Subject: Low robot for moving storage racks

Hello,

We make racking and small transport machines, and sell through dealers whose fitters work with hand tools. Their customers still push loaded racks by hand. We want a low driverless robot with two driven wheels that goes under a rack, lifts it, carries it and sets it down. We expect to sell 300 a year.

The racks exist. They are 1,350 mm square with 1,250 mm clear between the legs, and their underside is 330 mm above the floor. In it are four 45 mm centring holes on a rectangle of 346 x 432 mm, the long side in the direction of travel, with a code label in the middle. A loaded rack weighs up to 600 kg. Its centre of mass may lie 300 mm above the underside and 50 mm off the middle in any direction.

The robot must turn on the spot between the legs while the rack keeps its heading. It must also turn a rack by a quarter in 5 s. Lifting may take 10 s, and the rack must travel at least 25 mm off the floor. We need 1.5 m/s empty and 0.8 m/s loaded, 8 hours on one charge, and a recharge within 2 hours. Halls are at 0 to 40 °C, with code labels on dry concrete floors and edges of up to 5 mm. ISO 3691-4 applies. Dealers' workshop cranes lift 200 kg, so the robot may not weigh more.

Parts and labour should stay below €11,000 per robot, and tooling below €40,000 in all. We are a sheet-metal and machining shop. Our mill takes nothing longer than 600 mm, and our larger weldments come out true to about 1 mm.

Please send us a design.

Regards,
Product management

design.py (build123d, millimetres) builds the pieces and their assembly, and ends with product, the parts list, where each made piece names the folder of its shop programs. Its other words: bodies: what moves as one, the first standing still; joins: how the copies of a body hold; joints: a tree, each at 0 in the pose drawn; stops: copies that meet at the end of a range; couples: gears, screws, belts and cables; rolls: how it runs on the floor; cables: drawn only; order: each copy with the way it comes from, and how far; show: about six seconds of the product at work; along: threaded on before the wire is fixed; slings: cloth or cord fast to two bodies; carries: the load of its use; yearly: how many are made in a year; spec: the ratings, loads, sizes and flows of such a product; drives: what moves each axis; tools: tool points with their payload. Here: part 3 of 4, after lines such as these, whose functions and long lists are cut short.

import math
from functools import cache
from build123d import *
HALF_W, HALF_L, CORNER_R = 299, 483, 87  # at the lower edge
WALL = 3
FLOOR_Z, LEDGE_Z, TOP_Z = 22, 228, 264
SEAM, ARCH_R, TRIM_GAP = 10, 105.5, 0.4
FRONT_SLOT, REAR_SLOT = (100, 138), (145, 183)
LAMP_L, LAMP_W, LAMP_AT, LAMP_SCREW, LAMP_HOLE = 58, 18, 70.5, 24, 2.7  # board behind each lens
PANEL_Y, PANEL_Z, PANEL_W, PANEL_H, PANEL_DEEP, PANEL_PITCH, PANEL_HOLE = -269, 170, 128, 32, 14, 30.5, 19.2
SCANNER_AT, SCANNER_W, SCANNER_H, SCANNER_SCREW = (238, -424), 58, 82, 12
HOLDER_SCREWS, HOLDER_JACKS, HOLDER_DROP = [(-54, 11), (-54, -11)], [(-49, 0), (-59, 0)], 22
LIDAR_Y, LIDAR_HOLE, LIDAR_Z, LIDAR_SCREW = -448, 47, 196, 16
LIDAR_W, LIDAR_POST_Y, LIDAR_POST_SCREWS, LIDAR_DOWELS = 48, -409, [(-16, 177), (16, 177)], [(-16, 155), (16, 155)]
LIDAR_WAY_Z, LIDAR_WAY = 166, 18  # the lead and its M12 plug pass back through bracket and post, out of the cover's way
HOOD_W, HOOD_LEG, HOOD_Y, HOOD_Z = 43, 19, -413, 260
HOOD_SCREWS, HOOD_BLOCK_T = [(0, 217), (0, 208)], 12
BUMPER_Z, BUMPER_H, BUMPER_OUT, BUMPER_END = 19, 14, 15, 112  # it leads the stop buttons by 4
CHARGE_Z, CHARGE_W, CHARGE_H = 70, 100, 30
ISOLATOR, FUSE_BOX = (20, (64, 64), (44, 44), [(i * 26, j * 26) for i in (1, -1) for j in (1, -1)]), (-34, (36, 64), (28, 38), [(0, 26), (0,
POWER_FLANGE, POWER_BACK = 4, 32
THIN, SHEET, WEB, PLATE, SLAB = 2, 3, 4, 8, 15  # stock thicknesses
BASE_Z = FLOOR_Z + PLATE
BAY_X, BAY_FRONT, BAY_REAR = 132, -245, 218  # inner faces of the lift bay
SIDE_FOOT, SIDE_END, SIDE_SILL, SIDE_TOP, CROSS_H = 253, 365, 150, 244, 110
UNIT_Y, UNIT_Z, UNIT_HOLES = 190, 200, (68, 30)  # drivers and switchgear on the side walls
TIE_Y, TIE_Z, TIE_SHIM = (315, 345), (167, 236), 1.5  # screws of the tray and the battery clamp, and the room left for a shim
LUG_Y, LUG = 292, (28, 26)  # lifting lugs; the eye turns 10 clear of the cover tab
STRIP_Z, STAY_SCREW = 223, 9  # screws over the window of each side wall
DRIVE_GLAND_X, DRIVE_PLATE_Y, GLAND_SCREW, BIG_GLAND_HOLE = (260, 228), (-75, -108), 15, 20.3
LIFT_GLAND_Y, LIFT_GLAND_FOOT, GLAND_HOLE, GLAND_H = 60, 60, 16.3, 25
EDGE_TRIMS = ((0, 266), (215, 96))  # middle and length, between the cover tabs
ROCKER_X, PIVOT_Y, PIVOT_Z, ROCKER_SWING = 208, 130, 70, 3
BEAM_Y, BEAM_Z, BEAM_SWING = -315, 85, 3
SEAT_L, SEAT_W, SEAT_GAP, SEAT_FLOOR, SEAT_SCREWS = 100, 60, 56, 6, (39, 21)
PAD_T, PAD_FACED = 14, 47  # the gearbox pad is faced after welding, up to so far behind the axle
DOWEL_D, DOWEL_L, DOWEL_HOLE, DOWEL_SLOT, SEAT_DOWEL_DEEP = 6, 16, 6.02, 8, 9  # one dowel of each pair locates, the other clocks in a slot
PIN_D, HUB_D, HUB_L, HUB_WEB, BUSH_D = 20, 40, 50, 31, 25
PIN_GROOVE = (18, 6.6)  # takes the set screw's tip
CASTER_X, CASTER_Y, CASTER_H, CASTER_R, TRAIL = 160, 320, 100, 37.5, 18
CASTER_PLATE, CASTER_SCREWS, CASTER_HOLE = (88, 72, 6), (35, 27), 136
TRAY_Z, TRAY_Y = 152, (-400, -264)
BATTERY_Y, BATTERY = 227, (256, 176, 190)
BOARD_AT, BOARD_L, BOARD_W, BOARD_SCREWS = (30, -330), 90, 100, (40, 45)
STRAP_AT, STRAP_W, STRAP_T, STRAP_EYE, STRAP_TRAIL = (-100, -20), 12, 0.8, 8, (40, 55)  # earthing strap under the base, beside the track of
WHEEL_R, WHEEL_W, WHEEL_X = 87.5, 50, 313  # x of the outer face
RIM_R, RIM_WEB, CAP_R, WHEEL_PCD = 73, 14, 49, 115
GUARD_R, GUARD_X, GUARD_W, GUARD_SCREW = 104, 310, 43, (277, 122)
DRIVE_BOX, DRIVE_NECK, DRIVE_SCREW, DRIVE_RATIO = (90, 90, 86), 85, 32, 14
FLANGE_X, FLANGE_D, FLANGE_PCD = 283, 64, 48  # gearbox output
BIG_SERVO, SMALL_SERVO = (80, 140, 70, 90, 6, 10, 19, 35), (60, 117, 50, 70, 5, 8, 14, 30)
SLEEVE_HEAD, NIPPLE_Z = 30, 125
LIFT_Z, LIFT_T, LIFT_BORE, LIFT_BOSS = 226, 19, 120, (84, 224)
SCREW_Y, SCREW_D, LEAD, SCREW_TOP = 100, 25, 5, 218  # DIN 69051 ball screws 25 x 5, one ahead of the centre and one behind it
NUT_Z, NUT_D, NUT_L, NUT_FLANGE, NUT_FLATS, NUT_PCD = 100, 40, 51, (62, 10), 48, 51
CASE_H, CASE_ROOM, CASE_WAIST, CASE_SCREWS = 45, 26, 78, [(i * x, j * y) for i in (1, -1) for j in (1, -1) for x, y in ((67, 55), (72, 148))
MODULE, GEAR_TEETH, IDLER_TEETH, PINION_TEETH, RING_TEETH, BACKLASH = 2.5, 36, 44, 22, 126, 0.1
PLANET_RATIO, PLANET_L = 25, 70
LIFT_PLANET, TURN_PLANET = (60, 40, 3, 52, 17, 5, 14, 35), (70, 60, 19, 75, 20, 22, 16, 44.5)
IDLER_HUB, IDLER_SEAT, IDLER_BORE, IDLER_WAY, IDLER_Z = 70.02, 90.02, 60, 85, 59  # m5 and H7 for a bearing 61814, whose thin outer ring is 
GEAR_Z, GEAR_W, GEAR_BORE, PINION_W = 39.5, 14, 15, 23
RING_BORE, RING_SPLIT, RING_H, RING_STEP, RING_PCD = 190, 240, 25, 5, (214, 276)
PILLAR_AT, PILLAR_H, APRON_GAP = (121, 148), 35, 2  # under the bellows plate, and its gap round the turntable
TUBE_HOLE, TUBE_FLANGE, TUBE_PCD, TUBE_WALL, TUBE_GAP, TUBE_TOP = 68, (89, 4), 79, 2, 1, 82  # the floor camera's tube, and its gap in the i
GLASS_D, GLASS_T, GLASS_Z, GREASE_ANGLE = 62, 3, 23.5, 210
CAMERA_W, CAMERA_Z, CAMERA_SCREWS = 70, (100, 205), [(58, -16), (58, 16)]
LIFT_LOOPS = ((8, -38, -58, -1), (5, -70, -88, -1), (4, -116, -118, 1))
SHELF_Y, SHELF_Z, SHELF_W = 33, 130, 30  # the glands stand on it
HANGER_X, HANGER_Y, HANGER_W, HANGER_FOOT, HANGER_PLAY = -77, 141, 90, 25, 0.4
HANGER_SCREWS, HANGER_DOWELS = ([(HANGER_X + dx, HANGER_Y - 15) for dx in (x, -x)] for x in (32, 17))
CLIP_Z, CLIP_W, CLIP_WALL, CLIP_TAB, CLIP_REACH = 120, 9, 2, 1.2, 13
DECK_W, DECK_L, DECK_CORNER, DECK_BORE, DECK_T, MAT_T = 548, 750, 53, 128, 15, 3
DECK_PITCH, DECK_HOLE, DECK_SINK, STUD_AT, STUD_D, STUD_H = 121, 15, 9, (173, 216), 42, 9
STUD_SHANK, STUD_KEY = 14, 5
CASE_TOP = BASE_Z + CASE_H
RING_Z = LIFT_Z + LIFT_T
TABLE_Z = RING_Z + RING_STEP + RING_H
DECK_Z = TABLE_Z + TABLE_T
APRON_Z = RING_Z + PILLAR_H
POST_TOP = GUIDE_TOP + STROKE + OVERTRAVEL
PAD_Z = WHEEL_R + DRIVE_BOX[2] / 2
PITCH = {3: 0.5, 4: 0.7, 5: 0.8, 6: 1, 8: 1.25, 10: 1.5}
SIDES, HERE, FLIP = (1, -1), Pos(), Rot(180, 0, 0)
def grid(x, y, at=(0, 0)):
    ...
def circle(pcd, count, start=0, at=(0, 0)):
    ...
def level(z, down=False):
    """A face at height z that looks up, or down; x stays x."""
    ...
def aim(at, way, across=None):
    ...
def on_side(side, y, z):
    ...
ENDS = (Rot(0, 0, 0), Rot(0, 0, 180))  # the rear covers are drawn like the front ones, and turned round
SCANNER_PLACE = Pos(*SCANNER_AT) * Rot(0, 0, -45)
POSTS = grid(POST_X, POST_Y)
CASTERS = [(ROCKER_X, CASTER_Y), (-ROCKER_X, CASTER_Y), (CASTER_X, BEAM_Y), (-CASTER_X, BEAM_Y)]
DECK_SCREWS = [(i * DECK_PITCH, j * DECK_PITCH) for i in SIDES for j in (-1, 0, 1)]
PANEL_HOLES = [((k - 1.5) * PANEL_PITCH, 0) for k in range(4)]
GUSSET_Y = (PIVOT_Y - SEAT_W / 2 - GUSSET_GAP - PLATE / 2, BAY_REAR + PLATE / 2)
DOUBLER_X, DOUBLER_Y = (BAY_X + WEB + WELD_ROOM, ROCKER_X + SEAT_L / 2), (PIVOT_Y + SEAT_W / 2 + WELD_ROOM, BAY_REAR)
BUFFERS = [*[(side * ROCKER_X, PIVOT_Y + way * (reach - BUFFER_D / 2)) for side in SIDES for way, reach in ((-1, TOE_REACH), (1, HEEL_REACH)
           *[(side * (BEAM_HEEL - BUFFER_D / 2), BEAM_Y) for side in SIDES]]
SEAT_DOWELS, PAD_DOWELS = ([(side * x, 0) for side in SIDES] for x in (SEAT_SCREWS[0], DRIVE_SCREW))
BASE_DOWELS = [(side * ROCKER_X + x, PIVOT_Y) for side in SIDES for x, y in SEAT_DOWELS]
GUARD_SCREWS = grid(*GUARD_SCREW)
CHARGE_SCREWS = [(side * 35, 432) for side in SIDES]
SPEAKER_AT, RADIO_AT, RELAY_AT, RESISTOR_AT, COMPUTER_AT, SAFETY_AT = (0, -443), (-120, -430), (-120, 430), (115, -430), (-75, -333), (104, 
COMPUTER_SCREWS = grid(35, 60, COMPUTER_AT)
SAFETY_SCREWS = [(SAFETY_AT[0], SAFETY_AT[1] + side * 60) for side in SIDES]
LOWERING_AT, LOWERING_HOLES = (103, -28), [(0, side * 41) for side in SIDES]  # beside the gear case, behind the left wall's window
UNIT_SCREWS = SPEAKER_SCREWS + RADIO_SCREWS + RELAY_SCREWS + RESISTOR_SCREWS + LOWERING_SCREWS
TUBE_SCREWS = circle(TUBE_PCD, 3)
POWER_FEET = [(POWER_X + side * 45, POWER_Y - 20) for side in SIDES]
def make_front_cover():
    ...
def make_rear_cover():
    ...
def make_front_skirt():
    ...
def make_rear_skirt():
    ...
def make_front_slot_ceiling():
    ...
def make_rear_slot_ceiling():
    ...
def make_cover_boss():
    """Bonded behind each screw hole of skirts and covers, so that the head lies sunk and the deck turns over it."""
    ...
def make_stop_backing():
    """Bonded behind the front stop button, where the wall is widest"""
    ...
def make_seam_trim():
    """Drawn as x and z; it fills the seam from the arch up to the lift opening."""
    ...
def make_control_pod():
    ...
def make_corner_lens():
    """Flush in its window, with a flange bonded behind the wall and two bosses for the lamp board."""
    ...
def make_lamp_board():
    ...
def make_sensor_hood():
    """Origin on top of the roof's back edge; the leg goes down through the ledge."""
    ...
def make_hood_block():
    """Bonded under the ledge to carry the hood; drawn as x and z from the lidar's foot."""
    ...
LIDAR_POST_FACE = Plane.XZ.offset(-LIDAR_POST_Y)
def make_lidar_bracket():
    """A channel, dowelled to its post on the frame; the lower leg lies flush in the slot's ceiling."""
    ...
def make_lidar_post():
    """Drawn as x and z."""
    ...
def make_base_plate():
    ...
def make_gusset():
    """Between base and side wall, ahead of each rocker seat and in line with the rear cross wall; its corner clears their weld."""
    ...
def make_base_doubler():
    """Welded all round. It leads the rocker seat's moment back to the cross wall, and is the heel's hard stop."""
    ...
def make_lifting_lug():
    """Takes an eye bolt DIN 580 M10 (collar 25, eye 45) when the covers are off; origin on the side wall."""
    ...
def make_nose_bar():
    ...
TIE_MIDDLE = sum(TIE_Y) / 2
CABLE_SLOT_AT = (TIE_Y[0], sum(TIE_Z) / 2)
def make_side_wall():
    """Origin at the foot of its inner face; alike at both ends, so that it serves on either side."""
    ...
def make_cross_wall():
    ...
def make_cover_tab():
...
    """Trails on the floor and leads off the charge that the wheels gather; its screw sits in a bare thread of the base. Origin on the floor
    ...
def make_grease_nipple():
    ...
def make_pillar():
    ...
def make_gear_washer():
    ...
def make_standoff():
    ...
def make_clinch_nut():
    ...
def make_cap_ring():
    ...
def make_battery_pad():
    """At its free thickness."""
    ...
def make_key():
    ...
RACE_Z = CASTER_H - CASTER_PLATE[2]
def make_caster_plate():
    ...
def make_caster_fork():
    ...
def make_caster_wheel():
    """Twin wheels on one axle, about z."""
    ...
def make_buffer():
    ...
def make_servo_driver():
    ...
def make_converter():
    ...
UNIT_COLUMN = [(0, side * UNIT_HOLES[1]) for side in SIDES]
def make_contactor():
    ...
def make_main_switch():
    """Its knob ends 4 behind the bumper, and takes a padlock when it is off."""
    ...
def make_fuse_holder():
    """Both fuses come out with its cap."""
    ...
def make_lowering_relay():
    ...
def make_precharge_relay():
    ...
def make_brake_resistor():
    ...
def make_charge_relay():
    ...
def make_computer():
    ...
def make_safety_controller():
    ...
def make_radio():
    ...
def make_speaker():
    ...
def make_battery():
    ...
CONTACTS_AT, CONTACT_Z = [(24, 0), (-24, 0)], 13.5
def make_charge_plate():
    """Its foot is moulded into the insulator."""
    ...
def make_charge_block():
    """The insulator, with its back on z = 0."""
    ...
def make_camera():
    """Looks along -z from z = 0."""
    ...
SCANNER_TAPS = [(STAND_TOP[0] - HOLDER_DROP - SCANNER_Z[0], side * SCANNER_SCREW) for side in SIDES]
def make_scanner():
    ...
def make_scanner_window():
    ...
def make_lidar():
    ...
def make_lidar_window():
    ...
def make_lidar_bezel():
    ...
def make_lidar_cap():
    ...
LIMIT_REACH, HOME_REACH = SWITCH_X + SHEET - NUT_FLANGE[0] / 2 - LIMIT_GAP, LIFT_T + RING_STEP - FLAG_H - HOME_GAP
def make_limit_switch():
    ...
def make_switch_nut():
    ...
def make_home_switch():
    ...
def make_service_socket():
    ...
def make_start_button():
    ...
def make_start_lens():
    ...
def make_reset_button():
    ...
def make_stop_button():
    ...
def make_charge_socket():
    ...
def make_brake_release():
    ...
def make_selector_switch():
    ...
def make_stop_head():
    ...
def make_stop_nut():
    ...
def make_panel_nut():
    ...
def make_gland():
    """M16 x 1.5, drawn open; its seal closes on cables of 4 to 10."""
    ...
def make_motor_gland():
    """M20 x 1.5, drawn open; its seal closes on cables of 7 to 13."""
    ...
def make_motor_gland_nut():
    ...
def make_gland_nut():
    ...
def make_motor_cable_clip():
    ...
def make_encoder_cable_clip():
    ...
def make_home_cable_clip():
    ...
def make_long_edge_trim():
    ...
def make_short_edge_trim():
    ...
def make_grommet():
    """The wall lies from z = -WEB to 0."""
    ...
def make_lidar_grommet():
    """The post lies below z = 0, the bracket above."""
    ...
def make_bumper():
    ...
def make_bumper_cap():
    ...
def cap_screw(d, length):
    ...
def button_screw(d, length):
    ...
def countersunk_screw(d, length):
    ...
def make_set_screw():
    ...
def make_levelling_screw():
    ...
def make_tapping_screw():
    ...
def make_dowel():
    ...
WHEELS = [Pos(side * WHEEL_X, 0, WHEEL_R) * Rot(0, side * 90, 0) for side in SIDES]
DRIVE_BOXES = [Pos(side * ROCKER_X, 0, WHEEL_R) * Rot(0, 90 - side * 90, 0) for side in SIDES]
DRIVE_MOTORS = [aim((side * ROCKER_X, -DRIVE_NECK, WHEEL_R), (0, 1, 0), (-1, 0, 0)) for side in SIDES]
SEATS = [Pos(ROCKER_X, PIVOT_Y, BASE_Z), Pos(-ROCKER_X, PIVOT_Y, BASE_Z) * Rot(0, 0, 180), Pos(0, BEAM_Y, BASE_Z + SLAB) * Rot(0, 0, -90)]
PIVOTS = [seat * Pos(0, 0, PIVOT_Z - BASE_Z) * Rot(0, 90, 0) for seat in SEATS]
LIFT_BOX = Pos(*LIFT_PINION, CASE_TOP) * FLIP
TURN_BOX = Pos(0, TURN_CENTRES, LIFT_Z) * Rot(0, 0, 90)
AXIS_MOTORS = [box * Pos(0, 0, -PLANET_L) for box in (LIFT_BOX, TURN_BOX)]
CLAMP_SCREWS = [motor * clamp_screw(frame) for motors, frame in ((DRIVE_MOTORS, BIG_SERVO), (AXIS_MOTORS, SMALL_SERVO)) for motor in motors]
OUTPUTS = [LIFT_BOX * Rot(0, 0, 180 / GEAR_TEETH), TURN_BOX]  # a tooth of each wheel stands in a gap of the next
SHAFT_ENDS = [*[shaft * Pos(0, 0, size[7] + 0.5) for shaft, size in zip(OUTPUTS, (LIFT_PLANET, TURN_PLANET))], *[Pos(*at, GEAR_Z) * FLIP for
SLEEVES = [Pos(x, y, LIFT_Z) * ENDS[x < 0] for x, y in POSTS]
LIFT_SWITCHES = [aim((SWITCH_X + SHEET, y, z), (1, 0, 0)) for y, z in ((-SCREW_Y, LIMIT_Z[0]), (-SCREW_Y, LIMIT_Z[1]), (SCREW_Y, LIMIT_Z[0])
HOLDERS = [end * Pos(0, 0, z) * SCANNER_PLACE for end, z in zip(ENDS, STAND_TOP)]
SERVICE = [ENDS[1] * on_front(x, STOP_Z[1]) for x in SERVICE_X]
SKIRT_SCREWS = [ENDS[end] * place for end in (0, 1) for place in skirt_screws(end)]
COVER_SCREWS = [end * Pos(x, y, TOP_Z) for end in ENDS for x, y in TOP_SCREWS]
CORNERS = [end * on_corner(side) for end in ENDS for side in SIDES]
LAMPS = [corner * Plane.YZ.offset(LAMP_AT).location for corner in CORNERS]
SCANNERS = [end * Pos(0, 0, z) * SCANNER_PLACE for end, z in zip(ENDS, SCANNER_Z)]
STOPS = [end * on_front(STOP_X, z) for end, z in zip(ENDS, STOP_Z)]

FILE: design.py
POD = on_side(1, PANEL_Y, PANEL_Z) * Pos(0, 0, -WALL)
CONTROLS = [POD * Pos(*at, WALL - PANEL_DEEP) for at in PANEL_HOLES]
LIDAR = Pos(0, LIDAR_Y, LIDAR_Z)
CAMERAS = [Pos(0, 0, CAMERA_Z[0]), Pos(0, 0, CAMERA_Z[1]) * FLIP]
CHARGE = aim((0, CHARGE_BACK, CHARGE_Z), (0, 1, 0), (1, 0, 0))
BOARD_Z = TRAY_Z + 10
TRAY_TOP = TRAY_Z + THIN


def on_wall(side, y, z=UNIT_Z):
    return aim((side * (BAY_X + WEB), y, z), (side, 0, 0), (0, side, 0))


def spots(place, points, z=0, flip=False):
    return [place * Pos(x, y, z) * (FLIP if flip else HERE) for x, y in points]


DRIVERS, CONVERTER = [on_wall(side, -UNIT_Y) for side in SIDES], on_wall(-1, UNIT_Y)
CONTACTOR, PRECHARGE = on_wall(1, UNIT_Y - UNIT_HOLES[0]), on_wall(1, UNIT_Y)
MAIN_SWITCH, FUSE = (POWER_FACE.location * Pos(unit[0], 0) for unit in (ISOLATOR, FUSE_BOX))
TIES = [on_wall(side, end * y, z) for end, z in zip((-1, 1), TIE_Z) for side in SIDES for y in TIE_Y]
STOP_SEATS = [STOPS[0] * Pos(0, 0, -2 * WALL), *[place * Pos(0, 0, -WALL) for place in (STOPS[1], *SERVICE)]]

MOTOR_GLANDS, ENCODER_GLANDS = ([aim((side * x, DRIVE_PLATE_Y[1] + SHEET, STRIP_Z), (0, 1, 0), (0, 0, 1)) for side in SIDES] for x in DRIVE_GLAND_X)
GLANDS = [*ENCODER_GLANDS, *[Pos(*at, SHELF_Z) * Rot(0, 0, 90) for at in LIFT_GLANDS]]
CLIPS = [aim((clip_x, HANGER_Y, CLIP_Z), (0, -1, 0), (side, 0, 0)) for d, clip_x, gland_x, side in LIFT_LOOPS]
CABLE_PLATE_SCREWS = [*[on_wall(side, DRIVE_PLATE_Y[0] + end * GLAND_SCREW, STRIP_Z) for side in SIDES for end in SIDES], *[on_wall(-1, LIFT_GLAND_Y, z) for z in (STRIP_Z, LIFT_GLAND_FOOT)]]


def each(piece, places):
    return [place * piece for place in places]


if __name__ == "__main__":
    assembly = Compound(children=[
        Pos(0, 0, FLOOR_Z) * make_base_plate(),  # Base plate-1
        *each(make_gusset(), [aim((side * (BAY_X + WEB), y + side * PLATE / 2, BASE_Z), (0, -side, 0), (side, 0, 0)) for side in SIDES for y in GUSSET_Y]),  # Gusset
        *each(make_base_doubler(), [Pos(side * sum(DOUBLER_X) / 2, sum(DOUBLER_Y) / 2, BASE_Z) for side in SIDES]),  # Base doubler
        *each(make_lifting_lug(), [turn * Pos(BAY_X + WEB, end * LUG_Y, SIDE_TOP - SLAB) for turn in ENDS for end in SIDES]),  # Lifting lug
        Pos(0, LIDAR_POST_Y + PLATE) * Rot(90, 0, 0) * make_lidar_post(),  # Lidar post-1
        Pos(0, BEAM_Y, BASE_Z) * Rot(0, 0, 90) * make_nose_bar(),  # Nose bar-1
        *each(make_side_wall(), [end * Pos(BAY_X, 0, BASE_Z) for end in ENDS]),  # Side wall
        *each(make_cross_wall(), [Pos(0, y, BASE_Z + CROSS_H / 2) * Rot(90, 0, 0) for y in (BAY_FRONT, BAY_REAR + PLATE)]),  # Cross wall
        *each(make_dowel(), spots(HERE, BASE_DOWELS, FLOOR_Z)),  # Seat dowel
        *each(make_cover_tab(), [place * Pos(0, 0, -2 * WALL) for place in SKIRT_SCREWS]),  # Cover tab
        Pos(0, 0, BASE_Z) * SCANNER_PLACE * make_front_scanner_stand(),  # Front scanner stand-1
        ENDS[1] * Pos(0, 0, BASE_Z) * SCANNER_PLACE * make_rear_scanner_stand(),  # Rear scanner stand-1
        *each(make_buffer(), spots(HERE, BUFFERS, BASE_Z)),  # Rubber buffer
        *each(make_pivot_seat(), SEATS),  # Pivot seat
        *each(cap_screw(8, 70), [q for seat in SEATS for q in spots(seat, grid(*SEAT_SCREWS), SEAT_W)]),  # Seat screw
        *each(make_pivot_pin(), [pivot * Pos(0, 0, SEAT_L / 2) for pivot in PIVOTS]),  # Pivot pin
        *each(make_set_screw(), [seat * Pos(SEAT_SCREWS[0], 0, PIVOT_Z - BASE_Z + PIN_GROOVE[0] / 2 + 10) for seat in SEATS]),  # Pin set screw
        *each(make_pivot_hub(), PIVOTS),  # Pivot hub
        *each(make_pivot_bush(), [pivot * turn * Pos(0, 0, HUB_L / 2) for pivot in PIVOTS for turn in (HERE, FLIP)]),  # Pivot bush
        *each(make_rocker_arm(), [aim((side * ROCKER_X - SLAB / 2, PIVOT_Y, PIVOT_Z), (1, 0, 0), (0, 1, 0)) for side in SIDES]),  # Rocker arm
        Pos(0, BEAM_Y + SLAB / 2, BEAM_Z) * Rot(90, 0, 0) * make_caster_beam(),  # Caster beam-1
        *each(make_gearbox_pad(), [Pos(side * ROCKER_X, 0, PAD_Z) for side in SIDES]),  # Gearbox pad
        *each(make_dowel(), [q for side in SIDES for q in spots(Pos(side * ROCKER_X, 0), PAD_DOWELS, PAD_Z - 6)]),  # Gearbox dowel
        *each(make_caster_pad(), spots(HERE, CASTERS, CASTER_H)),  # Caster pad
        *each(make_caster_plate(), spots(HERE, CASTERS)),  # Caster plate
        *each(make_caster_fork(), spots(HERE, CASTERS)),  # Caster fork
        *each(make_caster_wheel(), [Pos(x, y + TRAIL, CASTER_R) * Rot(0, 90, 0) for x, y in CASTERS]),  # Caster wheel
        *each(cap_screw(8, 16), [q for at in CASTERS for q in spots(HERE, grid(*CASTER_SCREWS, at), RACE_Z, True)]),  # Caster screw
        *each(make_drive_gearbox(), DRIVE_BOXES),  # Drive gearbox
        *each(make_drive_input(), DRIVE_MOTORS),  # Drive gearbox input
        *each(make_drive_output(), WHEELS),  # Drive gearbox output
        *each(cap_screw(8, 25), [q for side in SIDES for q in spots(HERE, grid(DRIVE_SCREW, DRIVE_SCREW, (side * ROCKER_X, 0)), PAD_Z + PAD_T)]),  # Drive gearbox screw
        *each(make_drive_motor(), DRIVE_MOTORS),  # Drive motor
        *each(make_drive_motor_rotor(), DRIVE_MOTORS),  # Drive motor rotor
        *each(cap_screw(6, 20), [q for motor in DRIVE_MOTORS for q in spots(motor, circle(BIG_SERVO[3], 4, 45), -BIG_SERVO[5], True)]),  # Drive motor screw
        *each(make_wheel_hub(), WHEELS),  # Wheel hub
        *each(cap_screw(8, 16), [q for wheel in WHEELS for q in spots(wheel, circle(FLANGE_PCD, 6), HUB_FACE + 8)]),  # Hub screw
        *each(make_wheel_rim(), WHEELS),  # Wheel rim
        *each(make_tyre(), WHEELS),  # Tyre
        *each(cap_screw(5, 16), [q for wheel in WHEELS for q in spots(wheel, circle(WHEEL_PCD, 6), -7)]),  # Wheel screw
        *each(make_hub_cap(), WHEELS),  # Hub cap
        *each(make_cap_ring(), [wheel * Pos(0, 0, sum(CAP_GROOVE) / 2) for wheel in WHEELS]),  # Hub cap O-ring
        *each(make_guard_band(), [end * Pos(GUARD_X - SHEET, 0, WHEEL_R) for end in ENDS]),  # Guard band
        *each(make_guard_ring(), [end * aim((GUARD_X - SHEET, 0, WHEEL_R), (1, 0, 0), (0, 1, 0)) for end in ENDS]),  # Guard ring
        *each(button_screw(5, 10), spots(HERE, GUARD_SCREWS, BASE_Z + SHEET)),  # Guard screw
        *each(make_guard_stay(), [end * Pos(BAY_X + WEB, 0, WHEEL_R + GUARD_R) for end in ENDS]),  # Guard stay
        *each(cap_screw(4, 8), [on_wall(side, end * STAY_SCREW, STRIP_Z) * Pos(0, 0, SHEET) for side in SIDES for end in SIDES]),  # Stay screw
        *each(make_guide_post(), spots(HERE, POSTS, POST_Z)),  # Guide post
        *each(countersunk_screw(8, 25), spots(HERE, POSTS, BASE_Z, True)),  # Post screw
        *each(make_end_washer(), spots(HERE, POSTS, POST_TOP)),  # End washer
        *each(countersunk_screw(8, 20), spots(HERE, POSTS, POST_TOP + WASHER_T)),  # End screw
        Pos(0, 0, BASE_Z) * make_gear_case(),  # Gear case-1
        Pos(0, 0, BASE_Z) * make_camera_tube(),  # Camera tube-1
        Pos(0, 0, GLASS_Z) * make_floor_window(),  # Floor window-1
        *each(button_screw(4, 8), spots(HERE, TUBE_SCREWS, BASE_Z + TUBE_FLANGE[1])),  # Tube screw
        *each(cap_screw(6, 45), spots(HERE, CASE_SCREWS, CASE_TOP - 7)),  # Case screw
        *each(make_bearing_inner(), spots(HERE, SCREWS, BEARING_Z)),  # Screw bearing inner
        *each(make_bearing_outer(), spots(HERE, SCREWS, BEARING_Z)),  # Screw bearing outer
        *each(make_thrust_seat(), spots(HERE, SCREWS, THRUST_Z)),  # Thrust bearing seat
        *each(make_thrust_washer(), spots(HERE, SCREWS, THRUST_Z)),  # Thrust bearing washer
        *each(make_thrust_collar(), spots(HERE, SCREWS, COLLAR_Z)),  # Thrust collar
        *each(make_ball_screw(), spots(HERE, SCREWS)),  # Lift screw
        *each(make_key(), [aim((GEAR_BORE / 2 - 3, y, KEY_Z), (1, 0, 0), (0, 0, 1)) for x, y in SCREWS]),  # Gear key
        *each(make_screw_gear(), spots(HERE, SCREWS, GEAR_Z)),  # Screw gear
        Pos(0, 0, GEAR_Z) * Rot(0, 0, 180 / IDLER_TEETH) * make_idler_gear(),  # Idler gear-1
        Pos(0, 0, IDLER_Z) * make_idler_inner(),  # Idler bearing inner-1
        Pos(0, 0, IDLER_Z) * make_idler_outer(),  # Idler bearing outer-1
        Pos(0, 0, GEAR_Z + IDLER_GROOVE[1]) * make_idler_clip(),  # Idler circlip-1
        LIFT_BOX * make_lift_gearbox(),  # Lift gearbox-1
        AXIS_MOTORS[0] * make_planetary_input(),  # Lift gearbox input-1
        OUTPUTS[0] * make_lift_output(),  # Lift gearbox output-1
        TURN_BOX * make_turn_gearbox(),  # Turn gearbox-1
        AXIS_MOTORS[1] * make_planetary_input(),  # Turn gearbox input-1
        OUTPUTS[1] * make_turn_output(),  # Turn gearbox output-1
        *each(cap_screw(5, 25), [*spots(HERE, LIFT_BOX_SCREWS, BEARING_Z + 5.5, True), *spots(HERE, TURN_SCREWS, RING_Z - 5.5)]),  # Planetary screw
        *each(make_axis_motor(), AXIS_MOTORS),  # Axis motor
        *each(make_axis_motor_rotor(), AXIS_MOTORS),  # Axis motor rotor
        *each(cap_screw(5, 16), [q for motor in AXIS_MOTORS for q in spots(motor, circle(SMALL_SERVO[3], 4, 45), -SMALL_SERVO[5], True)]),  # Axis motor screw
        *each(cap_screw(4, 10), CLAMP_SCREWS),  # Hub clamp screw
        Pos(*LIFT_PINION, GEAR_Z) * Rot(0, 0, -180 / GEAR_TEETH) * make_lift_pinion(),  # Lift pinion-1
        TURN_BOX * Pos(0, 0, TURN_PLANET[5]) * make_turn_pinion(),  # Turn pinion-1
        *each(make_gear_washer(), SHAFT_ENDS),  # Gear washer
        *each(button_screw(5, 12), [place * Pos(0, 0, 2) for place in SHAFT_ENDS]),  # Gear screw
        *each(make_switch_bracket(), spots(HERE, SCREWS, CASE_TOP)),  # Switch bracket
        *each(button_screw(5, 10), spots(HERE, SWITCH_TAPS, CASE_TOP + SHEET)),  # Switch bracket screw
        *each(make_limit_switch(), LIFT_SWITCHES[:2]),  # Limit switch
        LIFT_SWITCHES[2] * make_limit_switch(),  # Lift safety switch-1
        *each(make_switch_nut(), [place * Pos(0, 0, -SHEET) * FLIP for place in LIFT_SWITCHES]),  # Switch nut
        *each(make_ball_nut(), spots(HERE, SCREWS, NUT_Z)),  # Lift nut
        *each(make_nut_carrier(), spots(HERE, SCREWS, LIFT_Z - CARRIER_L)),  # Nut carrier
        *each(cap_screw(6, 25), spots(HERE, CARRIER_SCREWS, NUT_Z, True)),  # Nut screw
        Pos(0, 0, LIFT_Z) * make_lift_plate(),  # Lift plate-1
        *each(cap_screw(6, 25), spots(HERE, CARRIER_SCREWS, RING_Z - 7)),  # Carrier screw
        *each(make_guide_sleeve(), SLEEVES),  # Guide sleeve
        *each(make_grease_nipple(), [*[sleeve * Pos(0, 0, NIPPLE_Z - LIFT_Z) * NIPPLE_FACE.location for sleeve in SLEEVES], Pos(*GREASE_AT, CASE_TOP)]),  # Grease nipple
        *each(make_guide_bush(), [*spots(HERE, POSTS, LIFT_Z + SLEEVE_ENDS[1]), *spots(HERE, POSTS, LIFT_Z + SLEEVE_ENDS[0], True)]),  # Guide bush
        *each(cap_screw(6, 25), spots(HERE, SLEEVE_SCREWS, RING_Z - 7)),  # Sleeve screw
        Pos(*HOME_AT, LIFT_Z) * FLIP * make_home_switch(),  # Home switch-1
        make_cable_hanger(),  # Cable hanger-1
        *each(make_dowel(), spots(HERE, HANGER_DOWELS, LIFT_Z - DOWEL_L / 2)),  # Hanger dowel
        *each(cap_screw(4, 10), spots(HERE, HANGER_SCREWS, LIFT_Z - SHEET, True)),  # Hanger screw
        CLIPS[0] * make_motor_cable_clip(),  # Motor cable clip-1
        CLIPS[1] * make_encoder_cable_clip(),  # Encoder cable clip-1
        CLIPS[2] * make_home_cable_clip(),  # Home cable clip-1
        *each(cap_screw(4, 8), spots(HANGER_FACE.location, CLIP_SCREWS, CLIP_TAB)),  # Clip screw
        Pos(0, 0, RING_Z) * make_camera_window(),  # Camera window-1
        *each(cap_screw(4, 10), spots(HERE, PANE_SCREWS, RING_Z + SHEET)),  # Window screw
        *each(make_dowel(), spots(HERE, RING_DOWELS, RING_Z - 8)),  # Ring dowel
        Pos(0, 0, RING_Z) * make_slewing_inner(),  # Slewing ring inner-1
        Pos(0, 0, RING_Z) * make_slewing_outer(),  # Slewing ring outer-1
        *each(cap_screw(8, 30), spots(HERE, RING_SCREWS[0], RING_Z + RING_H - 9)),  # Ring screw
        Pos(*HOME_AT, RING_Z + RING_STEP) * FLIP * button_screw(5, 10),  # Home flag-1
        *each(make_pillar(), spots(HERE, PILLARS, RING_Z)),  # Pillar
        Pos(0, 0, TABLE_Z) * make_turntable_plate(),  # Turntable plate-1
        *each(countersunk_screw(8, 25), spots(HERE, RING_SCREWS[1], DECK_Z)),  # Turntable screw
        Pos(0, 0, DECK_Z) * make_deck(),  # Deck-1
        Pos(0, 0, DECK_Z + DECK_T) * make_deck_mat(),  # Deck mat-1
        *each(cap_screw(8, 16), spots(HERE, DECK_SCREWS, DECK_Z + DECK_T - DECK_SINK)),  # Deck screw
        *each(make_deck_stud(), spots(HERE, grid(*STUD_AT), DECK_Z + DECK_T + MAT_T)),  # Deck stud
        Pos(0, 0, TOP_Z) * make_bellows(),  # Bellows-1
        Pos(0, 0, APRON_Z) * make_bellows_plate(),  # Bellows plate-1
        *each(countersunk_screw(4, 10), spots(HERE, PILLARS, APRON_Z + SHEET)),  # Bellows plate screw
        Pos(0, 0, CASE_TOP) * make_camera_bracket(),  # Camera bracket-1
        *each(button_screw(5, 10), spots(HERE, CAMERA_SCREWS, CASE_TOP + WEB)),  # Camera bracket screw
        *each(make_camera(), CAMERAS),  # Code camera
        *each(cap_screw(4, 12), [aim((CAMERA_W / 2 + WEB, y, z), (1, 0, 0)) for y, z in CAMERA_TAPS]),  # Camera screw
        Pos(0, BATTERY_Y + BATTERY[1] / 2, BASE_Z) * make_battery(),  # Battery-1
        Pos(0, 0, CLAMP_Z) * make_battery_clamp(),  # Battery clamp-1
        Pos(0, 0, TRAY_Z) * make_electronics_tray(),  # Electronics tray-1
        *each(make_battery_pad(), [Pos(side * (BAY_X - 24), TIE_MIDDLE, CLAMP_Z) for side in SIDES]),  # Battery pad
        *each(make_clinch_nut(), [*[tie * Pos(0, 0, -WEB - THIN - TIE_SHIM * (tie.position.X < 0)) * FLIP for tie in TIES], *spots(HERE, COMPUTER_SCREWS + SAFETY_SCREWS, TRAY_Z, True)]),  # Clinch nut
        *each(cap_screw(4, 10), TIES),  # Tie screw
        *each(make_tie_shim(), [on_wall(-1, end * TIE_MIDDLE, z) * Pos(0, 0, -WEB - TIE_SHIM) for end, z in zip((-1, 1), TIE_Z)]),  # Tie shim
        *each(make_drive_cable_plate(), [Pos(side * (BAY_X + WEB), DRIVE_PLATE_Y[0], STRIP_Z) * Rot(0, 90 - side * 90, 0) for side in SIDES]),  # Drive cable plate
        make_lift_cable_plate(),  # Lift cable plate-1
        *each(cap_screw(4, 8), [place * Pos(0, 0, SHEET) for place in CABLE_PLATE_SCREWS]),  # Cable plate screw
        *each(make_gland(), GLANDS),  # Cable gland
        *each(make_gland_nut(), [place * Pos(0, 0, -SHEET) * FLIP for place in GLANDS]),  # Gland nut
        *each(make_motor_gland(), MOTOR_GLANDS),  # Motor gland
        *each(make_motor_gland_nut(), [place * Pos(0, 0, -SHEET) * FLIP for place in MOTOR_GLANDS]),  # Motor gland nut
        *each(make_long_edge_trim(), [end * Pos(BAY_X + WEB / 2, EDGE_TRIMS[0][0], SIDE_TOP) for end in ENDS]),  # Long edge trim
        *each(make_short_edge_trim(), spots(HERE, grid(BAY_X + WEB / 2, EDGE_TRIMS[1][0]), SIDE_TOP)),  # Short edge trim
        *each(make_grommet(), [on_wall(side, -CABLE_SLOT_AT[0], CABLE_SLOT_AT[1]) for side in SIDES]),  # Grommet
        Pos(0, 0, BASE_Z) * make_charge_bracket(),  # Charge bracket-1
        *each(button_screw(5, 10), spots(HERE, CHARGE_SCREWS, BASE_Z + SHEET)),  # Charge bracket screw
        CHARGE * make_charge_block(),  # Charge contacts-1
        CHARGE * Pos(*CONTACTS_AT[0], CONTACT_Z) * make_charge_plate(),  # Plus contact-1
        CHARGE * Pos(*CONTACTS_AT[1], CONTACT_Z) * make_charge_plate(),  # Minus contact-1
        Pos(*RELAY_AT, BASE_Z) * make_charge_relay(),  # Charge relay-1
        *each(cap_screw(4, 12), spots(CHARGE, [(40, 0), (-40, 0)], -SHEET, True)),  # Contact screw
        *each(make_servo_driver(), DRIVERS),  # Servo driver
        CONVERTER * make_converter(),  # Converter-1
        CONTACTOR * make_contactor(),  # Contactor-1
        PRECHARGE * make_precharge_relay(),  # Precharge relay-1
        Pos(*RESISTOR_AT, BASE_Z) * make_brake_resistor(),  # Brake resistor-1
        Pos(*LOWERING_AT, BASE_Z) * make_lowering_relay(),  # Lowering relay-1
        make_switch_panel(),  # Switch panel-1
        *each(button_screw(5, 10), spots(HERE, POWER_FEET, BASE_Z + SHEET)),  # Switch panel screw
        MAIN_SWITCH * make_main_switch(),  # Main switch-1
        FUSE * make_fuse_holder(),  # Main fuse-1
        *each(cap_screw(4, 10), spots(POWER_FACE.location, POWER_TAPS, POWER_FLANGE)),  # Panel unit screw
        *each(cap_screw(4, 8), [*spots(DRIVERS[0], grid(*UNIT_HOLES), 3), *[q for unit in (CONTACTOR, PRECHARGE) for q in spots(unit, UNIT_COLUMN, 3)], *spots(DRIVERS[1], grid(*UNIT_HOLES), 3), *spots(CONVERTER, grid(*UNIT_HOLES), 3)]),  # Wall unit screw
        Pos(*COMPUTER_AT, TRAY_TOP) * make_computer(),  # Navigation computer-1
        Pos(*SAFETY_AT, TRAY_TOP) * make_safety_controller(),  # Safety controller-1
        *each(cap_screw(4, 8), spots(HERE, COMPUTER_SCREWS + SAFETY_SCREWS, TRAY_TOP + 3)),  # Tray unit screw
        *each(make_standoff(), spots(HERE, grid(*BOARD_SCREWS, BOARD_AT), TRAY_Z)),  # Standoff
        Pos(*BOARD_AT, BOARD_Z) * make_power_board(),  # Power board-1
        *each(cap_screw(3, 6), spots(HERE, grid(*BOARD_SCREWS, BOARD_AT), BOARD_Z + 1.6)),  # Board screw
        Pos(*RADIO_AT, BASE_Z) * make_radio(),  # Radio-1
        Pos(*SPEAKER_AT, BASE_Z) * make_speaker(),  # Speaker-1
        *each(cap_screw(4, 10), spots(HERE, UNIT_SCREWS, BASE_Z + 3)),  # Base unit screw
        Pos(*STRAP_AT) * make_earthing_strap(),  # Earthing strap-1
        Pos(*STRAP_AT, FLOOR_Z - STRAP_T) * FLIP * button_screw(4, 8),  # Strap screw-1
        *each(make_scanner(), SCANNERS),  # Laser scanner
        *each(make_scanner_window(), SCANNERS),  # Scanner window
        *each(make_scanner_holder(), HOLDERS),  # Scanner holder

        *each(button_screw(4, 8), [q for at in SCANNERS for q in spots(at * Plane.ZY.location, SCANNER_TAPS, SCANNER_W / 2 + SHEET)]),  # Scanner screw
        *each(cap_screw(4, 8), [q for at in HOLDERS for q in spots(at, HOLDER_SCREWS, SHEET)]),  # Holder screw
        *each(make_levelling_screw(), [q for at in HOLDERS for q in spots(at, HOLDER_JACKS, 6)]),  # Levelling screw
        make_front_skirt(),  # Front skirt-1
        ENDS[1] * make_rear_skirt(),  # Rear skirt-1
        *each(make_cover_boss(), [place * Pos(0, 0, -2 * WALL) for place in SKIRT_SCREWS + COVER_SCREWS]),  # Cover boss
        *each(button_screw(4, 8), [place * Pos(0, 0, -WALL) for place in SKIRT_SCREWS]),  # Skirt screw
        *each(make_corner_lens(), CORNERS),  # Corner lens
        *each(make_lamp_board(), LAMPS),  # Lamp board
        *each(make_tapping_screw(), [q for lamp in LAMPS for q in spots(lamp, [(side * LAMP_SCREW, 0) for side in SIDES], 0, True)]),  # Lamp screw
        *each(make_bumper(), ENDS),  # Bumper
        *each(make_bumper_cap(), [end * Pos(HALF_W, side * (BUMPER_END - 3)) for end in ENDS for side in SIDES]),  # Bumper cap
        make_front_cover(),  # Front cover-1
        ENDS[1] * make_rear_cover(),  # Rear cover-1
        Pos(0, 0, FRONT_SLOT[1]) * make_front_slot_ceiling(),  # Front slot ceiling-1
        ENDS[1] * Pos(0, 0, REAR_SLOT[1]) * make_rear_slot_ceiling(),  # Rear slot ceiling-1
        *each(make_seam_trim(), [end * Plane.XZ.offset(-SEAM / 2).location for end in ENDS]),  # Seam trim
        *each(button_screw(4, 8), [place * Pos(0, 0, -WALL) for place in COVER_SCREWS]),  # Cover screw
        *each(make_stop_button(), STOPS),  # Stop button
        *each(make_stop_head(), STOPS),  # Stop button head
        STOP_SEATS[0] * make_stop_backing(),  # Stop button backing-1
        *each(make_stop_nut(), [seat * FLIP for seat in STOP_SEATS]),  # Button nut
        SERVICE[0] * make_charge_socket(),  # Charge socket-1
        SERVICE[1] * make_brake_release(),  # Brake release switch-1
        POD * make_control_pod(),  # Control pod-1
        CONTROLS[0] * make_service_socket(),  # Service socket-1
        CONTROLS[1] * make_selector_switch(),  # Selector switch-1
        CONTROLS[2] * make_start_button(),  # Start button-1
        CONTROLS[2] * make_start_lens(),  # Start button lens-1
        CONTROLS[3] * make_reset_button(),  # Reset button-1
        *each(make_panel_nut(), [place * Pos(0, 0, -WALL) * FLIP * Rot(0, 0, 30) for place in CONTROLS]),  # Panel nut
        Pos(0, HOOD_Y + HOOD_BLOCK_T, LIDAR_Z) * Rot(90, 0, 0) * make_hood_block(),  # Hood block-1
        make_lidar_bracket(),  # Lidar bracket-1
        *each(button_screw(5, 10), spots(LIDAR_POST_FACE.location, LIDAR_POST_SCREWS, WEB)),  # Lidar bracket screw
        *each(make_dowel(), spots(LIDAR_POST_FACE.location, LIDAR_DOWELS, -PLATE)),  # Lidar dowel
        LIDAR_POST_FACE.location * Pos(0, LIDAR_WAY_Z) * make_lidar_grommet(),  # Lidar grommet-1
        LIDAR * make_lidar(),  # Lidar-1
        LIDAR * make_lidar_window(),  # Lidar window-1
        LIDAR * make_lidar_bezel(),  # Lidar bezel-1
        LIDAR * make_lidar_cap(),  # Lidar cap-1
        *each(cap_screw(4, 10), spots(LIDAR, [(side * LIDAR_SCREW, 0) for side in SIDES], -WEB, True)),  # Lidar screw
        Pos(0, HOOD_Y, HOOD_Z) * make_sensor_hood(),  # Sensor hood-1
        *each(cap_screw(4, 16), [aim((x, HOOD_Y + HOOD_BLOCK_T, z), (0, 1, 0)) for x, z in HOOD_SCREWS]),  # Hood screw
    ])


# ================================================================ product
def made(material, finish, *names):
    return {name: {"folder": name.lower().replace(" ", "_"), "material": material, "finish": finish} for name in names}


def bought(what, finish, grams, material="steel", **more):
    return {"bought": what, "finish": finish, "material": material, "grams": grams, **more}


def standard(size, *names):
    return {name: {"bought": size} for name in names}


def locked(size, *names):
    return standard(size + " with thread lock", *names)


def patched(size, *names):
    """For screws that come out in service, or touch plastics, which thread lock would crack."""
    return standard(size + " with nylon patch", *names)


def taps(plane, points, d, depth):
    return [{"male": False, "d": d, "pitch": PITCH[d], "from": list((plane.location * Pos(*p)).position), "to": list((plane.location * Pos(*p, -depth)).position)} for p in points]


def thread(d, pitch, z0, z1, male=True):
    return [{"male": male, "d": d, "pitch": pitch, "from": [0, 0, z0], "to": [0, 0, z1]}]


def n(name, *numbers):
    """Copies by number: n("Pin", 2) is the second, n("Pin", 1, 4) the first to the fourth."""
    first, last = (numbers or (1,))[0], (numbers or (1,))[-1]
    return [f"{name}-{k}" for k in range(first, last + 1)]


def batch(name, k, count):
    """The k-th set of so many copies, counted from 0."""
    return n(name, k * count + 1, (k + 1) * count)


def way(place, local=(0, 0, 1)):
    return [round(v, 5) for v in (place * Pos(*local)).position - place.position]


def put(copies, source=(0, 0, 1), travel=300, **more):
    return {"put": [copies] if isinstance(copies, str) else copies, "from": list(source), "travel": travel, **more}


def group(name, *steps):
    return {"group": name, "steps": list(steps)}


FRAME_PAINT, ZINC, ALU, WHITE, BLACK, DECK_GREY = "#45484c paint", "zinc steel", "aluminium", "#f2f4f4 plastic", "black plastic", "#9c9c9c"
S355, S235, AL = "structural steel S355", "mild steel S235", "aluminium 6061-T6"
BIG_MOTOR = "servo motor, 80 frame, 48 V 750 W, 2.4 N m, 3000 rpm, with 3.2 N m brake and absolute safety encoder"
SMALL_MOTOR = "servo motor, 60 frame, 48 V 400 W, 1.27 N m, 3000 rpm, with 1.5 N m brake and absolute encoder"
DRIVE_GEAR = f"right-angle hypoid gearbox, 90 frame, {DRIVE_RATIO}:1, sealed flange output on tapered roller bearings, 5 kN radial"
LIFT_GEAR = f"planetary gearbox, 60 frame, {PLANET_RATIO}:1, sealed, keyed 14 mm shaft, 0.5 kN radial"
TURN_GEAR = f"planetary gearbox, 70 frame, {PLANET_RATIO}:1, sealed, keyed 16 mm shaft on tapered roller bearings, 3.2 kN radial"
BALL_SCREW = f"rolled ball screw {SCREW_D} x {LEAD} with wiped flange nut, 17 kN dynamic, 38 kN static"
THRUST = "thrust ball bearing 51204, 20 x 40 x 14"
SCREW_BEARING = "sealed ball bearing 6004 C3, 20 x 42 x 12"
IDLER_BEARING = "sealed ball bearing 61814, 70 x 90 x 10"
SLEWING = f"sealed four-point ball slewing bearing 190 x 320 x 30, {RING_TEETH} hardened outer teeth of module {MODULE}"
CASTER = "twin-wheel swivel caster 75 mm, polyurethane, ball bearings, 300 kg"
SCANNER = "safety laser scanner, 270 degrees, 24 V 4 W, Ethernet"
LIDAR_NAME = "3D lidar, 360 degrees, 24 V 6.5 W, Ethernet"
STOP = "emergency stop button 22 mm, two break contacts, 24 V 6 A"
EDGE = "pressure-sensitive safety edge 15 x 14, 24 V, cut to length, with end caps"
START = "lit push button 19 mm, 24 V 3 A"
SWITCH = "inductive proximity switch M12, 24 V"
CONTACTS = "charging contact block, two poles, 60 V 30 A"
CLIP_NAMES = ("Motor cable clip", "Encoder cable clip", "Home cable clip")

pieces = {
    **made(S355, FRAME_PAINT, "Base plate", "Base doubler", "Gusset", "Lifting lug", "Lidar post", "Nose bar", "Rocker arm", "Caster beam", "Gearbox pad", "Caster pad", "Pivot hub", "Cross wall"),
    **made(S235, FRAME_PAINT, "Side wall", "Cover tab", "Front scanner stand", "Rear scanner stand"),
    **made(S235, ZINC, "Camera bracket", "Switch bracket", "Charge bracket", "Switch panel", "Lidar bracket", "Electronics tray", "Battery clamp", "Drive cable plate", "Lift cable plate", "Cable hanger", "Tie shim"),
    **made(S235, "#1c1c1e paint", "Guard band", "Guard stay", "Scanner holder"),
    **made("aluminium 5052-H32", "#1c1c1e paint", "Bellows plate"),
    **made(S235, "#4a4a4c paint", "Guard ring"),
    **made(S355, "#ffd92a paint", "Sensor hood"),
    **made(AL, ALU, "Pivot seat", "Wheel hub", "Gear case", "Guide sleeve", "Nut carrier", "Lift plate", "Turntable plate"),
    **made(AL, "#a8a8aa paint", "Wheel rim", "Hub cap"),
    **made(AL, "#6c6c6c paint", "Deck"),
    **made(AL, "black anodised aluminium", "Camera tube"),
    **made(AL, DECK_GREY + " paint", "Deck stud"),
    **made("steel C45", "steel", "Pivot pin", "Screw gear", "Idler gear", "Lift pinion", "Turn pinion", "End washer", "Thrust collar"),
    **made("hardened shaft steel", "chrome", "Guide post"),
    **made("phosphor bronze", "bronze", "Pivot bush", "Guide bush"),
    **made("TPU", "#ffc81e plastic", "Tyre"),
    **made("rubber NBR", DECK_GREY + " plastic", "Deck mat"),
    **made("rubber EPDM", "black rubber", "Seam trim"),
    **made("ABS", WHITE, "Front cover", "Rear cover", "Front skirt", "Rear skirt", "Front slot ceiling", "Rear slot ceiling", "Cover boss", "Hood block", "Stop button backing"),
    **made("ABS", "#c4c6c6 plastic", "Control pod"),
    **made("PC", "#45f53c plastic", "Corner lens"),
    **made("acrylic", "clear", "Camera window"),
    **made("FR4", "green plastic", "Lamp board", "Power board"),
    "Drive motor": bought(BIG_MOTOR, "#2a2c30 paint", 2600, "aluminium"),
    "Drive motor rotor": bought(BIG_MOTOR, "steel", 800),
    "Axis motor": bought(SMALL_MOTOR, "#2a2c30 paint", 1250, "aluminium"),
    "Axis motor rotor": bought(SMALL_MOTOR, "steel", 350),
    "Drive gearbox": bought(DRIVE_GEAR, ALU, 2900, "aluminium", threads=[*taps(level(DRIVE_BOX[2] / 2), grid(DRIVE_SCREW, DRIVE_SCREW), 8, 14), *taps(level(-DRIVE_BOX[2] / 2, True), grid(DRIVE_SCREW, DRIVE_SCREW), 8, 14),
                                                                        *taps(Plane.XZ.offset(DRIVE_NECK), circle(BIG_SERVO[3], 4, 45), 6, 12)]),
    "Drive gearbox input": bought(DRIVE_GEAR, "steel", 150, threads=taps(Plane(clamp_screw(BIG_SERVO)).offset(-4.75), [(0, 0)], 4, 8)),
    "Drive gearbox output": bought(DRIVE_GEAR, "steel", 1900, threads=taps(level(HUB_FACE), circle(FLANGE_PCD, 6), 8, 9.5)),
    **{name + part: entry for name, what, size, grams in (("Lift gearbox", LIFT_GEAR, LIFT_PLANET, 770), ("Turn gearbox", TURN_GEAR, TURN_PLANET, 1150)) for part, entry in (
        ("", bought(what, ALU, grams, threads=taps(level(0), circle(size[3], 4, 45), 5, 12) + taps(level(-PLANET_L, True), circle(SMALL_SERVO[3], 4, 45), 5, 12))),
        (" input", bought(what, "steel", 90, threads=taps(Plane(clamp_screw(SMALL_SERVO)).offset(-4.75), [(0, 0)], 4, 8))),
        (" output", bought(what, "steel", 260, threads=taps(level(size[7]), [(0, 0)], 5, 13))))},
    "Lift screw": bought(BALL_SCREW, "steel", 560, threads=taps(level(GEAR_SEAT[0] + 0.3, True), [(0, 0)], 5, 13)),
    "Lift nut": bought(BALL_SCREW, "steel", 370),
    "Idler bearing inner": bought(IDLER_BEARING, "steel", 60),
    "Idler bearing outer": bought(IDLER_BEARING, "steel", 80),
    "Idler circlip": bought("circlip DIN 471 70 x 2.5", "blackened steel", 20, "spring steel", flexible=True),
    "Grease nipple": bought("grease nipple DIN 71412 A M6", ZINC, 2, threads=thread(6, 1, 0, -5)),
    "Pillar": bought("hexagon spacer M4 x 35, male and female, 8 across flats", ZINC, 14, threads=thread(4, 0.7, 0, -8) + taps(level(PILLAR_H), [(0, 0)], 4, 10)),
    "Bellows": bought("folding bellows of polyurethane-coated fabric, 545 x 747, 15 to 100 high, with hook-and-loop cuffs", "black rubber", 380, "fabric"),
    "Slewing ring inner": bought(SLEWING, "steel", 3300),
    "Slewing ring outer": bought(SLEWING, "steel", 6000, threads=taps(level(RING_STEP + RING_H), RING_SCREWS[1], 8, 16) + taps(level(RING_STEP + 12), [HOME_AT], 5, 12)),
    "Screw bearing inner": bought(SCREW_BEARING, "steel", 24),
    "Screw bearing outer": bought(SCREW_BEARING, "steel", 45),
    "Thrust bearing seat": bought(THRUST, "steel", 52),
    "Thrust bearing washer": bought(THRUST, "steel", 28),
    "Gear key": bought("parallel key DIN 6885 A 5 x 5 x 14", "steel", 3),
    "Gear washer": bought("wide washer 5.3 x 20 x 2", ZINC, 5),
    "Caster plate": bought(CASTER, ZINC, 350),
    "Caster fork": bought(CASTER, ZINC, 500),
    "Caster wheel": bought(CASTER, "#b4402a plastic", 650, "polyurethane"),
    "Rubber buffer": bought("rubber buffer 20 x 8 with M6 stud", "black rubber", 8, "rubber", threads=thread(6, 1, 0, -7)),
    "Earthing strap": bought("antistatic drag strap of stainless braid 12 x 0.8, 70 long, with M4 eye", "stainless steel", 4, "stainless steel", flexible=True),
    "Battery": bought("lithium iron phosphate battery 48 V 36 Ah, with protection board and thermistors", "#27406e paint", 18000),
    "Battery pad": bought("self-adhesive EPDM foam pad 30 x 60 x 6", "black rubber", 2, "foam"),
    "Charge contacts": bought(CONTACTS, BLACK, 70, "PA6", threads=taps(level(0, True), [(40, 0), (-40, 0)], 4, 10)),
    "Plus contact": bought(CONTACTS, "copper", 33, "copper"),
    "Minus contact": bought(CONTACTS, "copper", 33, "copper"),
    "Charge relay": bought("charge relay 60 V 40 A with 30 A fuse, 24 V coil with suppressor", BLACK, 130, "PA6"),
    "Main switch": bought("two-pole battery isolator switch 60 V 125 A, breaks under load, lockable, panel mounting", BLACK, 210, "PA6"),
    "Main fuse": bought("touch-proof panel fuse holder with slow 60 A 58 V main fuse and 10 A branch fuse", BLACK, 90, "PA6"),
    "Lowering relay": bought("dynamic braking relay, four force-guided changeover contacts 60 V 20 A, three 1 ohm 5 W resistors in star, 24 V coil with suppressor", BLACK, 150, "PA6"),
    "Contactor": bought("two-pole DC safety contactor 48 V 100 A with mirror contact, 24 V coil with suppressor", BLACK, 400, "PA6"),
    "Precharge relay": bought("two-pole precharge relay 60 V 10 A with 10 ohm 25 W resistor and mirror contact, 24 V coil with suppressor", BLACK, 120, "PA6"),
    "Brake resistor": bought("aluminium-housed braking resistor 1.5 ohm 100 W, 3 kJ, with thermal switch", ALU, 130, "aluminium"),
    "Charge socket": bought("capped charging socket 22 mm, two poles, 60 V 30 A, touch-proof", BLACK, 30, "PA6", threads=thread(22, 1, 0, -14)),
    "Brake release switch": bought("key switch 22 mm, left and right with spring return, 24 V 6 A", "stainless steel", 55, threads=thread(22, 1, 0, -14)),
    "Servo driver": bought("two-axis servo driver 48 V, 2 x 25 A, 60 A peak, CAN, safe torque off, encoder and brake outputs, brake chopper", "#30343a paint", 550, "aluminium"),
    "Converter": bought("DC/DC converter 48 V to 24 V 10 A", ALU, 450, "aluminium"),
    "Navigation computer": bought("fanless navigation computer and motion controller with inertial sensor, 24 V 25 W", "#30343a paint", 900, "aluminium"),
    "Safety controller": bought("two-channel safety controller with two-axis speed monitor, 24 V 6 W", "#f2c200 plastic", 300, "PC"),
    "Radio": bought("Wi-Fi client with two antennas, 24 V 3 W", BLACK, 160, "ABS"),
    "Speaker": bought("loudspeaker 8 ohm 5 W", BLACK, 110, "ABS"),
    "Code camera": bought("code reading camera with ring light, 24 V 4 W, Ethernet", "#1f5f4a plastic", 200, "PC", threads=taps(Plane.YZ.offset(CAMERA_W / 2), [(18, 25), (-18, 25)], 4, 9)),
    "Laser scanner": bought(SCANNER, "#14481a plastic", 230, "aluminium", threads=taps(Plane.ZY.offset(SCANNER_W / 2), SCANNER_TAPS, 4, 9)),
    "Scanner window": bought(SCANNER, BLACK, 70, "PC"),
    "Lidar": bought(LIDAR_NAME, "#3a3a3c paint", 230, "aluminium", threads=taps(level(0, True), [(side * LIDAR_SCREW, 0) for side in SIDES], 4, 9)),
    "Lidar window": bought(LIDAR_NAME, "#55aaf5 plastic", 30, "PC"),
    "Lidar bezel": bought(LIDAR_NAME, ALU, 1, "aluminium"),
    "Lidar cap": bought(LIDAR_NAME, BLACK, 5, "PC"),
    "Limit switch": bought(SWITCH + ", range 2 mm", "nickel", 30, "brass", threads=thread(12, 1, 0, -LIMIT_REACH)),
    "Lift safety switch": bought("fail-safe inductive switch M12, 24 V, two tested outputs, PL d, range 4 mm", "nickel", 35, "brass", threads=thread(12, 1, 0, -LIMIT_REACH)),
    "Switch nut": bought("lock nut M12 x 1", "nickel", 4, "brass", threads=thread(12, 1, 0, 4, False)),
    "Home switch": bought(SWITCH + ", range 2 mm", "nickel", 30, "brass", threads=thread(12, 1, 0, -HOME_REACH)),
    "Stop button": bought(STOP, BLACK, 45, "PA6", threads=thread(22, 1, 0, -14)),
    "Stop button head": bought(STOP, "#f5303a plastic", 10, "PA6"),
    "Button nut": bought("panel nut M22 x 1", BLACK, 4, "PA6", threads=thread(22, 1, 0, 5, False)),
    "Service socket": bought("capped service socket 19 mm, Ethernet", "stainless steel", 25, threads=thread(19, 1, 0, -14)),
    "Selector switch": bought("on-off selector switch 19 mm, 48 V 3 A", "stainless steel", 35, threads=thread(19, 1, 0, -14)),
    "Start button": bought(START, BLACK, 25, "PA6", threads=thread(19, 1, 0, -14)),
    "Start button lens": bought(START, "#22f022 plastic", 2, "PC"),
    "Reset button": bought("flat push button 19 mm, 24 V 3 A", "stainless steel", 25, threads=thread(19, 1, 0, -14)),
    "Panel nut": bought("panel nut M19 x 1", "nickel", 5, "brass", threads=thread(19, 1, 0, 4, False)),
    "Bumper": bought(EDGE, "#707272 plastic", 260, "rubber"),
    "Bumper cap": bought(EDGE, "black rubber", 2, "rubber"),
    "Cable gland": {"bought": "GLAND M16"},
    "Motor gland": bought("cable gland M20 x 1.5 for cables of 7 to 13", BLACK, 11, "PA6", threads=thread(20, 1.5, 0, -9)),
    "Motor gland nut": bought("gland lock nut M20 x 1.5", BLACK, 3, "PA6", threads=thread(20, 1.5, 0, 6, False)),
    "Gland nut": bought("gland lock nut M16 x 1.5", BLACK, 2, "PA6", threads=thread(16, 1.5, 0, 5, False)),
    **{name: bought(f"rubber-lined P-clip DIN 3016-1, {loop[0]} x {CLIP_W}, for M4", ZINC, 3) for name, loop in zip(CLIP_NAMES, LIFT_LOOPS)},
    "Long edge trim": bought("self-adhesive edge protection channel for 4 mm sheet, 266 long", "black rubber", 5, "rubber"),
    "Short edge trim": bought("self-adhesive edge protection channel for 4 mm sheet, 96 long", "black rubber", 2, "rubber"),
    "Grommet": bought("oval rubber grommet 70 x 44 for 4 mm sheet", "black rubber", 4, "rubber"),
    "Lidar grommet": bought("rubber sleeve grommet for an 18 mm hole in a 12 mm wall", "black rubber", 1, "rubber"),
    "Floor window": bought("toughened glass disc 62 x 3, anti-reflection coated", "clear", 23, "glass"),
    **standard("ORING 70x1.5", "Hub cap O-ring"),
    **standard("CLINCH M4", "Clinch nut"),
    **locked("ISO4762 M8x70", "Seat screw"),
    **locked("ISO4762 M8x30", "Ring screw"),
    **locked("ISO4762 M8x25", "Drive gearbox screw"),
    **locked("ISO4762 M8x16", "Caster screw", "Hub screw", "Deck screw"),
    **locked("ISO4762 M6x45", "Case screw"),
    **locked("ISO4762 M6x25", "Nut screw", "Carrier screw", "Sleeve screw"),
    **locked("ISO4762 M6x20", "Drive motor screw"),
    **locked("ISO4762 M5x25", "Planetary screw"),
    **locked("ISO4762 M5x16", "Wheel screw", "Axis motor screw"),
    **patched("ISO4762 M4x16", "Hood screw"),
    **patched("ISO4762 M4x12", "Camera screw", "Contact screw"),
    **patched("ISO4762 M4x10", "Window screw", "Base unit screw", "Panel unit screw", "Tie screw", "Lidar screw", "Hub clamp screw", "Hanger screw"),
    **patched("ISO4762 M4x8", "Holder screw", "Wall unit screw", "Tray unit screw", "Stay screw", "Cable plate screw", "Clip screw"),
    **locked("ISO4762 M3x6", "Board screw"),
    **locked("ISO10642 M8x20", "End screw"),
    **patched("ISO10642 M4x10", "Bellows plate screw"),
    **locked("ISO10642 M8x25", "Post screw", "Turntable screw"),
    **locked("ISO7380 M5x10", "Guard screw", "Lidar bracket screw", "Switch bracket screw", "Home flag", "Camera bracket screw", "Charge bracket screw", "Switch panel screw"),
    **locked("ISO7380 M5x12", "Gear screw"),
    **patched("ISO7380 M4x8", "Skirt screw", "Cover screw", "Scanner screw", "Tube screw", "Strap screw"),
    **patched("ISO4026 M4x6", "Levelling screw"),
    **locked("ISO4026 M6x10", "Pin set screw"),
    **standard("TAPPING 2.2x9.5", "Lamp screw"),
    **standard("ISO2338 6x16", "Ring dowel", "Seat dowel", "Gearbox dowel", "Lidar dowel", "Hanger dowel"),
    **standard("STANDOFF M3x10", "Standoff"),
}
pieces["Deck stud"]["threads"] = thread(10, 1.5, -MAT_T - 3, -MAT_T - STUD_SHANK)
pieces["Deck"]["threads"] = taps(level(DECK_T), grid(*STUD_AT), 10, DECK_T)

HANDS = ("left", "right")
CASTER_NAMES = ("rear left", "rear right", "front left", "front right")
CARRIERS = ("left rocker", "right rocker", "beam", "beam")


def caster_mount(k):
    return n("Caster pad", k + 1) + n("Caster plate", k + 1) + batch("Caster screw", k, 4)


bodies = {"frame": ["Base plate-1"]}
for k, hand in enumerate(HANDS):
    bodies[f"{hand} rocker"] = [f"{name}-{k + 1}" for name in ("Rocker arm", "Pivot hub", "Gearbox pad", "Drive gearbox", "Drive motor")] + batch("Pivot bush", k, 2) + batch("Gearbox dowel", k, 2) + caster_mount(k) + batch("Drive gearbox screw", k, 4) + batch("Drive motor screw", k, 4)
    bodies[f"{hand} wheel"] = [f"{name}-{k + 1}" for name in ("Tyre", "Wheel rim", "Wheel hub", "Hub cap", "Hub cap O-ring", "Drive gearbox output")] + batch("Hub screw", k, 6) + batch("Wheel screw", k, 6)
    bodies[f"{hand} rotor"] = [f"Drive motor rotor-{k + 1}", f"Drive gearbox input-{k + 1}", f"Hub clamp screw-{k + 1}"]
bodies["beam"] = ["Caster beam-1", "Pivot hub-3"] + batch("Pivot bush", 2, 2) + caster_mount(2) + caster_mount(3)
for k, name in enumerate(CASTER_NAMES):
    bodies[f"{name} fork"], bodies[f"{name} caster"] = n("Caster fork", k + 1), n("Caster wheel", k + 1)
bodies["lift"] = ["Lift plate-1", "Home switch-1", "Slewing ring inner-1", "Turn gearbox-1", "Axis motor-2", "Camera window-1", "Bellows plate-1", "Bellows-1", *n("Pillar", 1, 4), *n("Bellows plate screw", 1, 4),
                  *n("Lift nut", 1, 2), *n("Nut carrier", 1, 2), *n("Window screw", 1, 3), *n("Nut screw", 1, 8), *n("Carrier screw", 1, 8), *n("Guide sleeve", 1, 4), *n("Grease nipple", 1, 4),
                  *n("Guide bush", 1, 8), *n("Sleeve screw", 1, 16), *n("Ring dowel", 1, 2), *n("Ring screw", 1, 8), *batch("Planetary screw", 1, 4), *batch("Axis motor screw", 1, 4),
                  "Cable hanger-1", *n("Hanger dowel", 1, 2), *n("Hanger screw", 1, 2), *[f"{name}-1" for name in CLIP_NAMES], *n("Clip screw", 1, 3)]
for k, end in enumerate(("front", "rear")):
    bodies[f"{end} screw"] = [*(f"{name}-{k + 1}" for name in ("Lift screw", "Screw gear", "Gear key", "Screw bearing inner", "Thrust bearing washer", "Thrust collar")), f"Gear washer-{k + 3}", f"Gear screw-{k + 3}"]
bodies["idler"] = ["Idler gear-1", "Idler bearing inner-1", "Idler circlip-1"]
for k, axis in enumerate(("Lift", "Turn")):
    bodies[f"{axis.lower()} pinion"] = [f"{axis} gearbox output-1", f"{axis} pinion-1", f"Gear washer-{k + 1}", f"Gear screw-{k + 1}"]
    bodies[f"{axis.lower()} rotor"] = [f"Axis motor rotor-{k + 1}", f"{axis} gearbox input-1", f"Hub clamp screw-{k + 3}"]
bodies["deck"] = ["Deck-1", "Deck mat-1", "Turntable plate-1", "Slewing ring outer-1", "Home flag-1", *n("Turntable screw", 1, 8), *n("Deck screw", 1, 6), *n("Deck stud", 1, 4)]


def hinge(name, on, at, axis, moves=None, **more):
    return {"name": name, "type": "hinge", "on": on, "moves": moves or name, "at": list(at), "axis": list(axis), **more}


X, Y, Z = (1, 0, 0), (0, 1, 0), (0, 0, 1)
BELOW, AHEAD, RIGHT = (0, 0, -1), (0, -1, 0), (-1, 0, 0)
# Beam and rockers have no drive and no spring: the floor and the load set them. The drive wheels carry 45% of the laden weight, 1.7 kN each.
# With 600 kg 300 above the raised deck, centred, 70 ahead or 70 aside, the tyres need a friction of 0.25, 0.31 or 0.37 for the drivers' 1 m/s2,
# and 0.35, 0.43 or 0.52 for the brakes' 1.3 m/s2; a dry floor gives 0.6. With the load 70 behind, the frame stays down to 1.3 m/s2, and the heels catch it beyond.
# From rest the laden robot needs 0.3 for an edge of 3 and 0.42 for one of 5. A step of 10 swings the rockers 2.6 degrees, and is taken rolling, at 0.1 m/s or more.
joints = [hinge("beam", "frame", (0, BEAM_Y, BEAM_Z), Y, range=[-BEAM_SWING, BEAM_SWING], holds_by="load")]
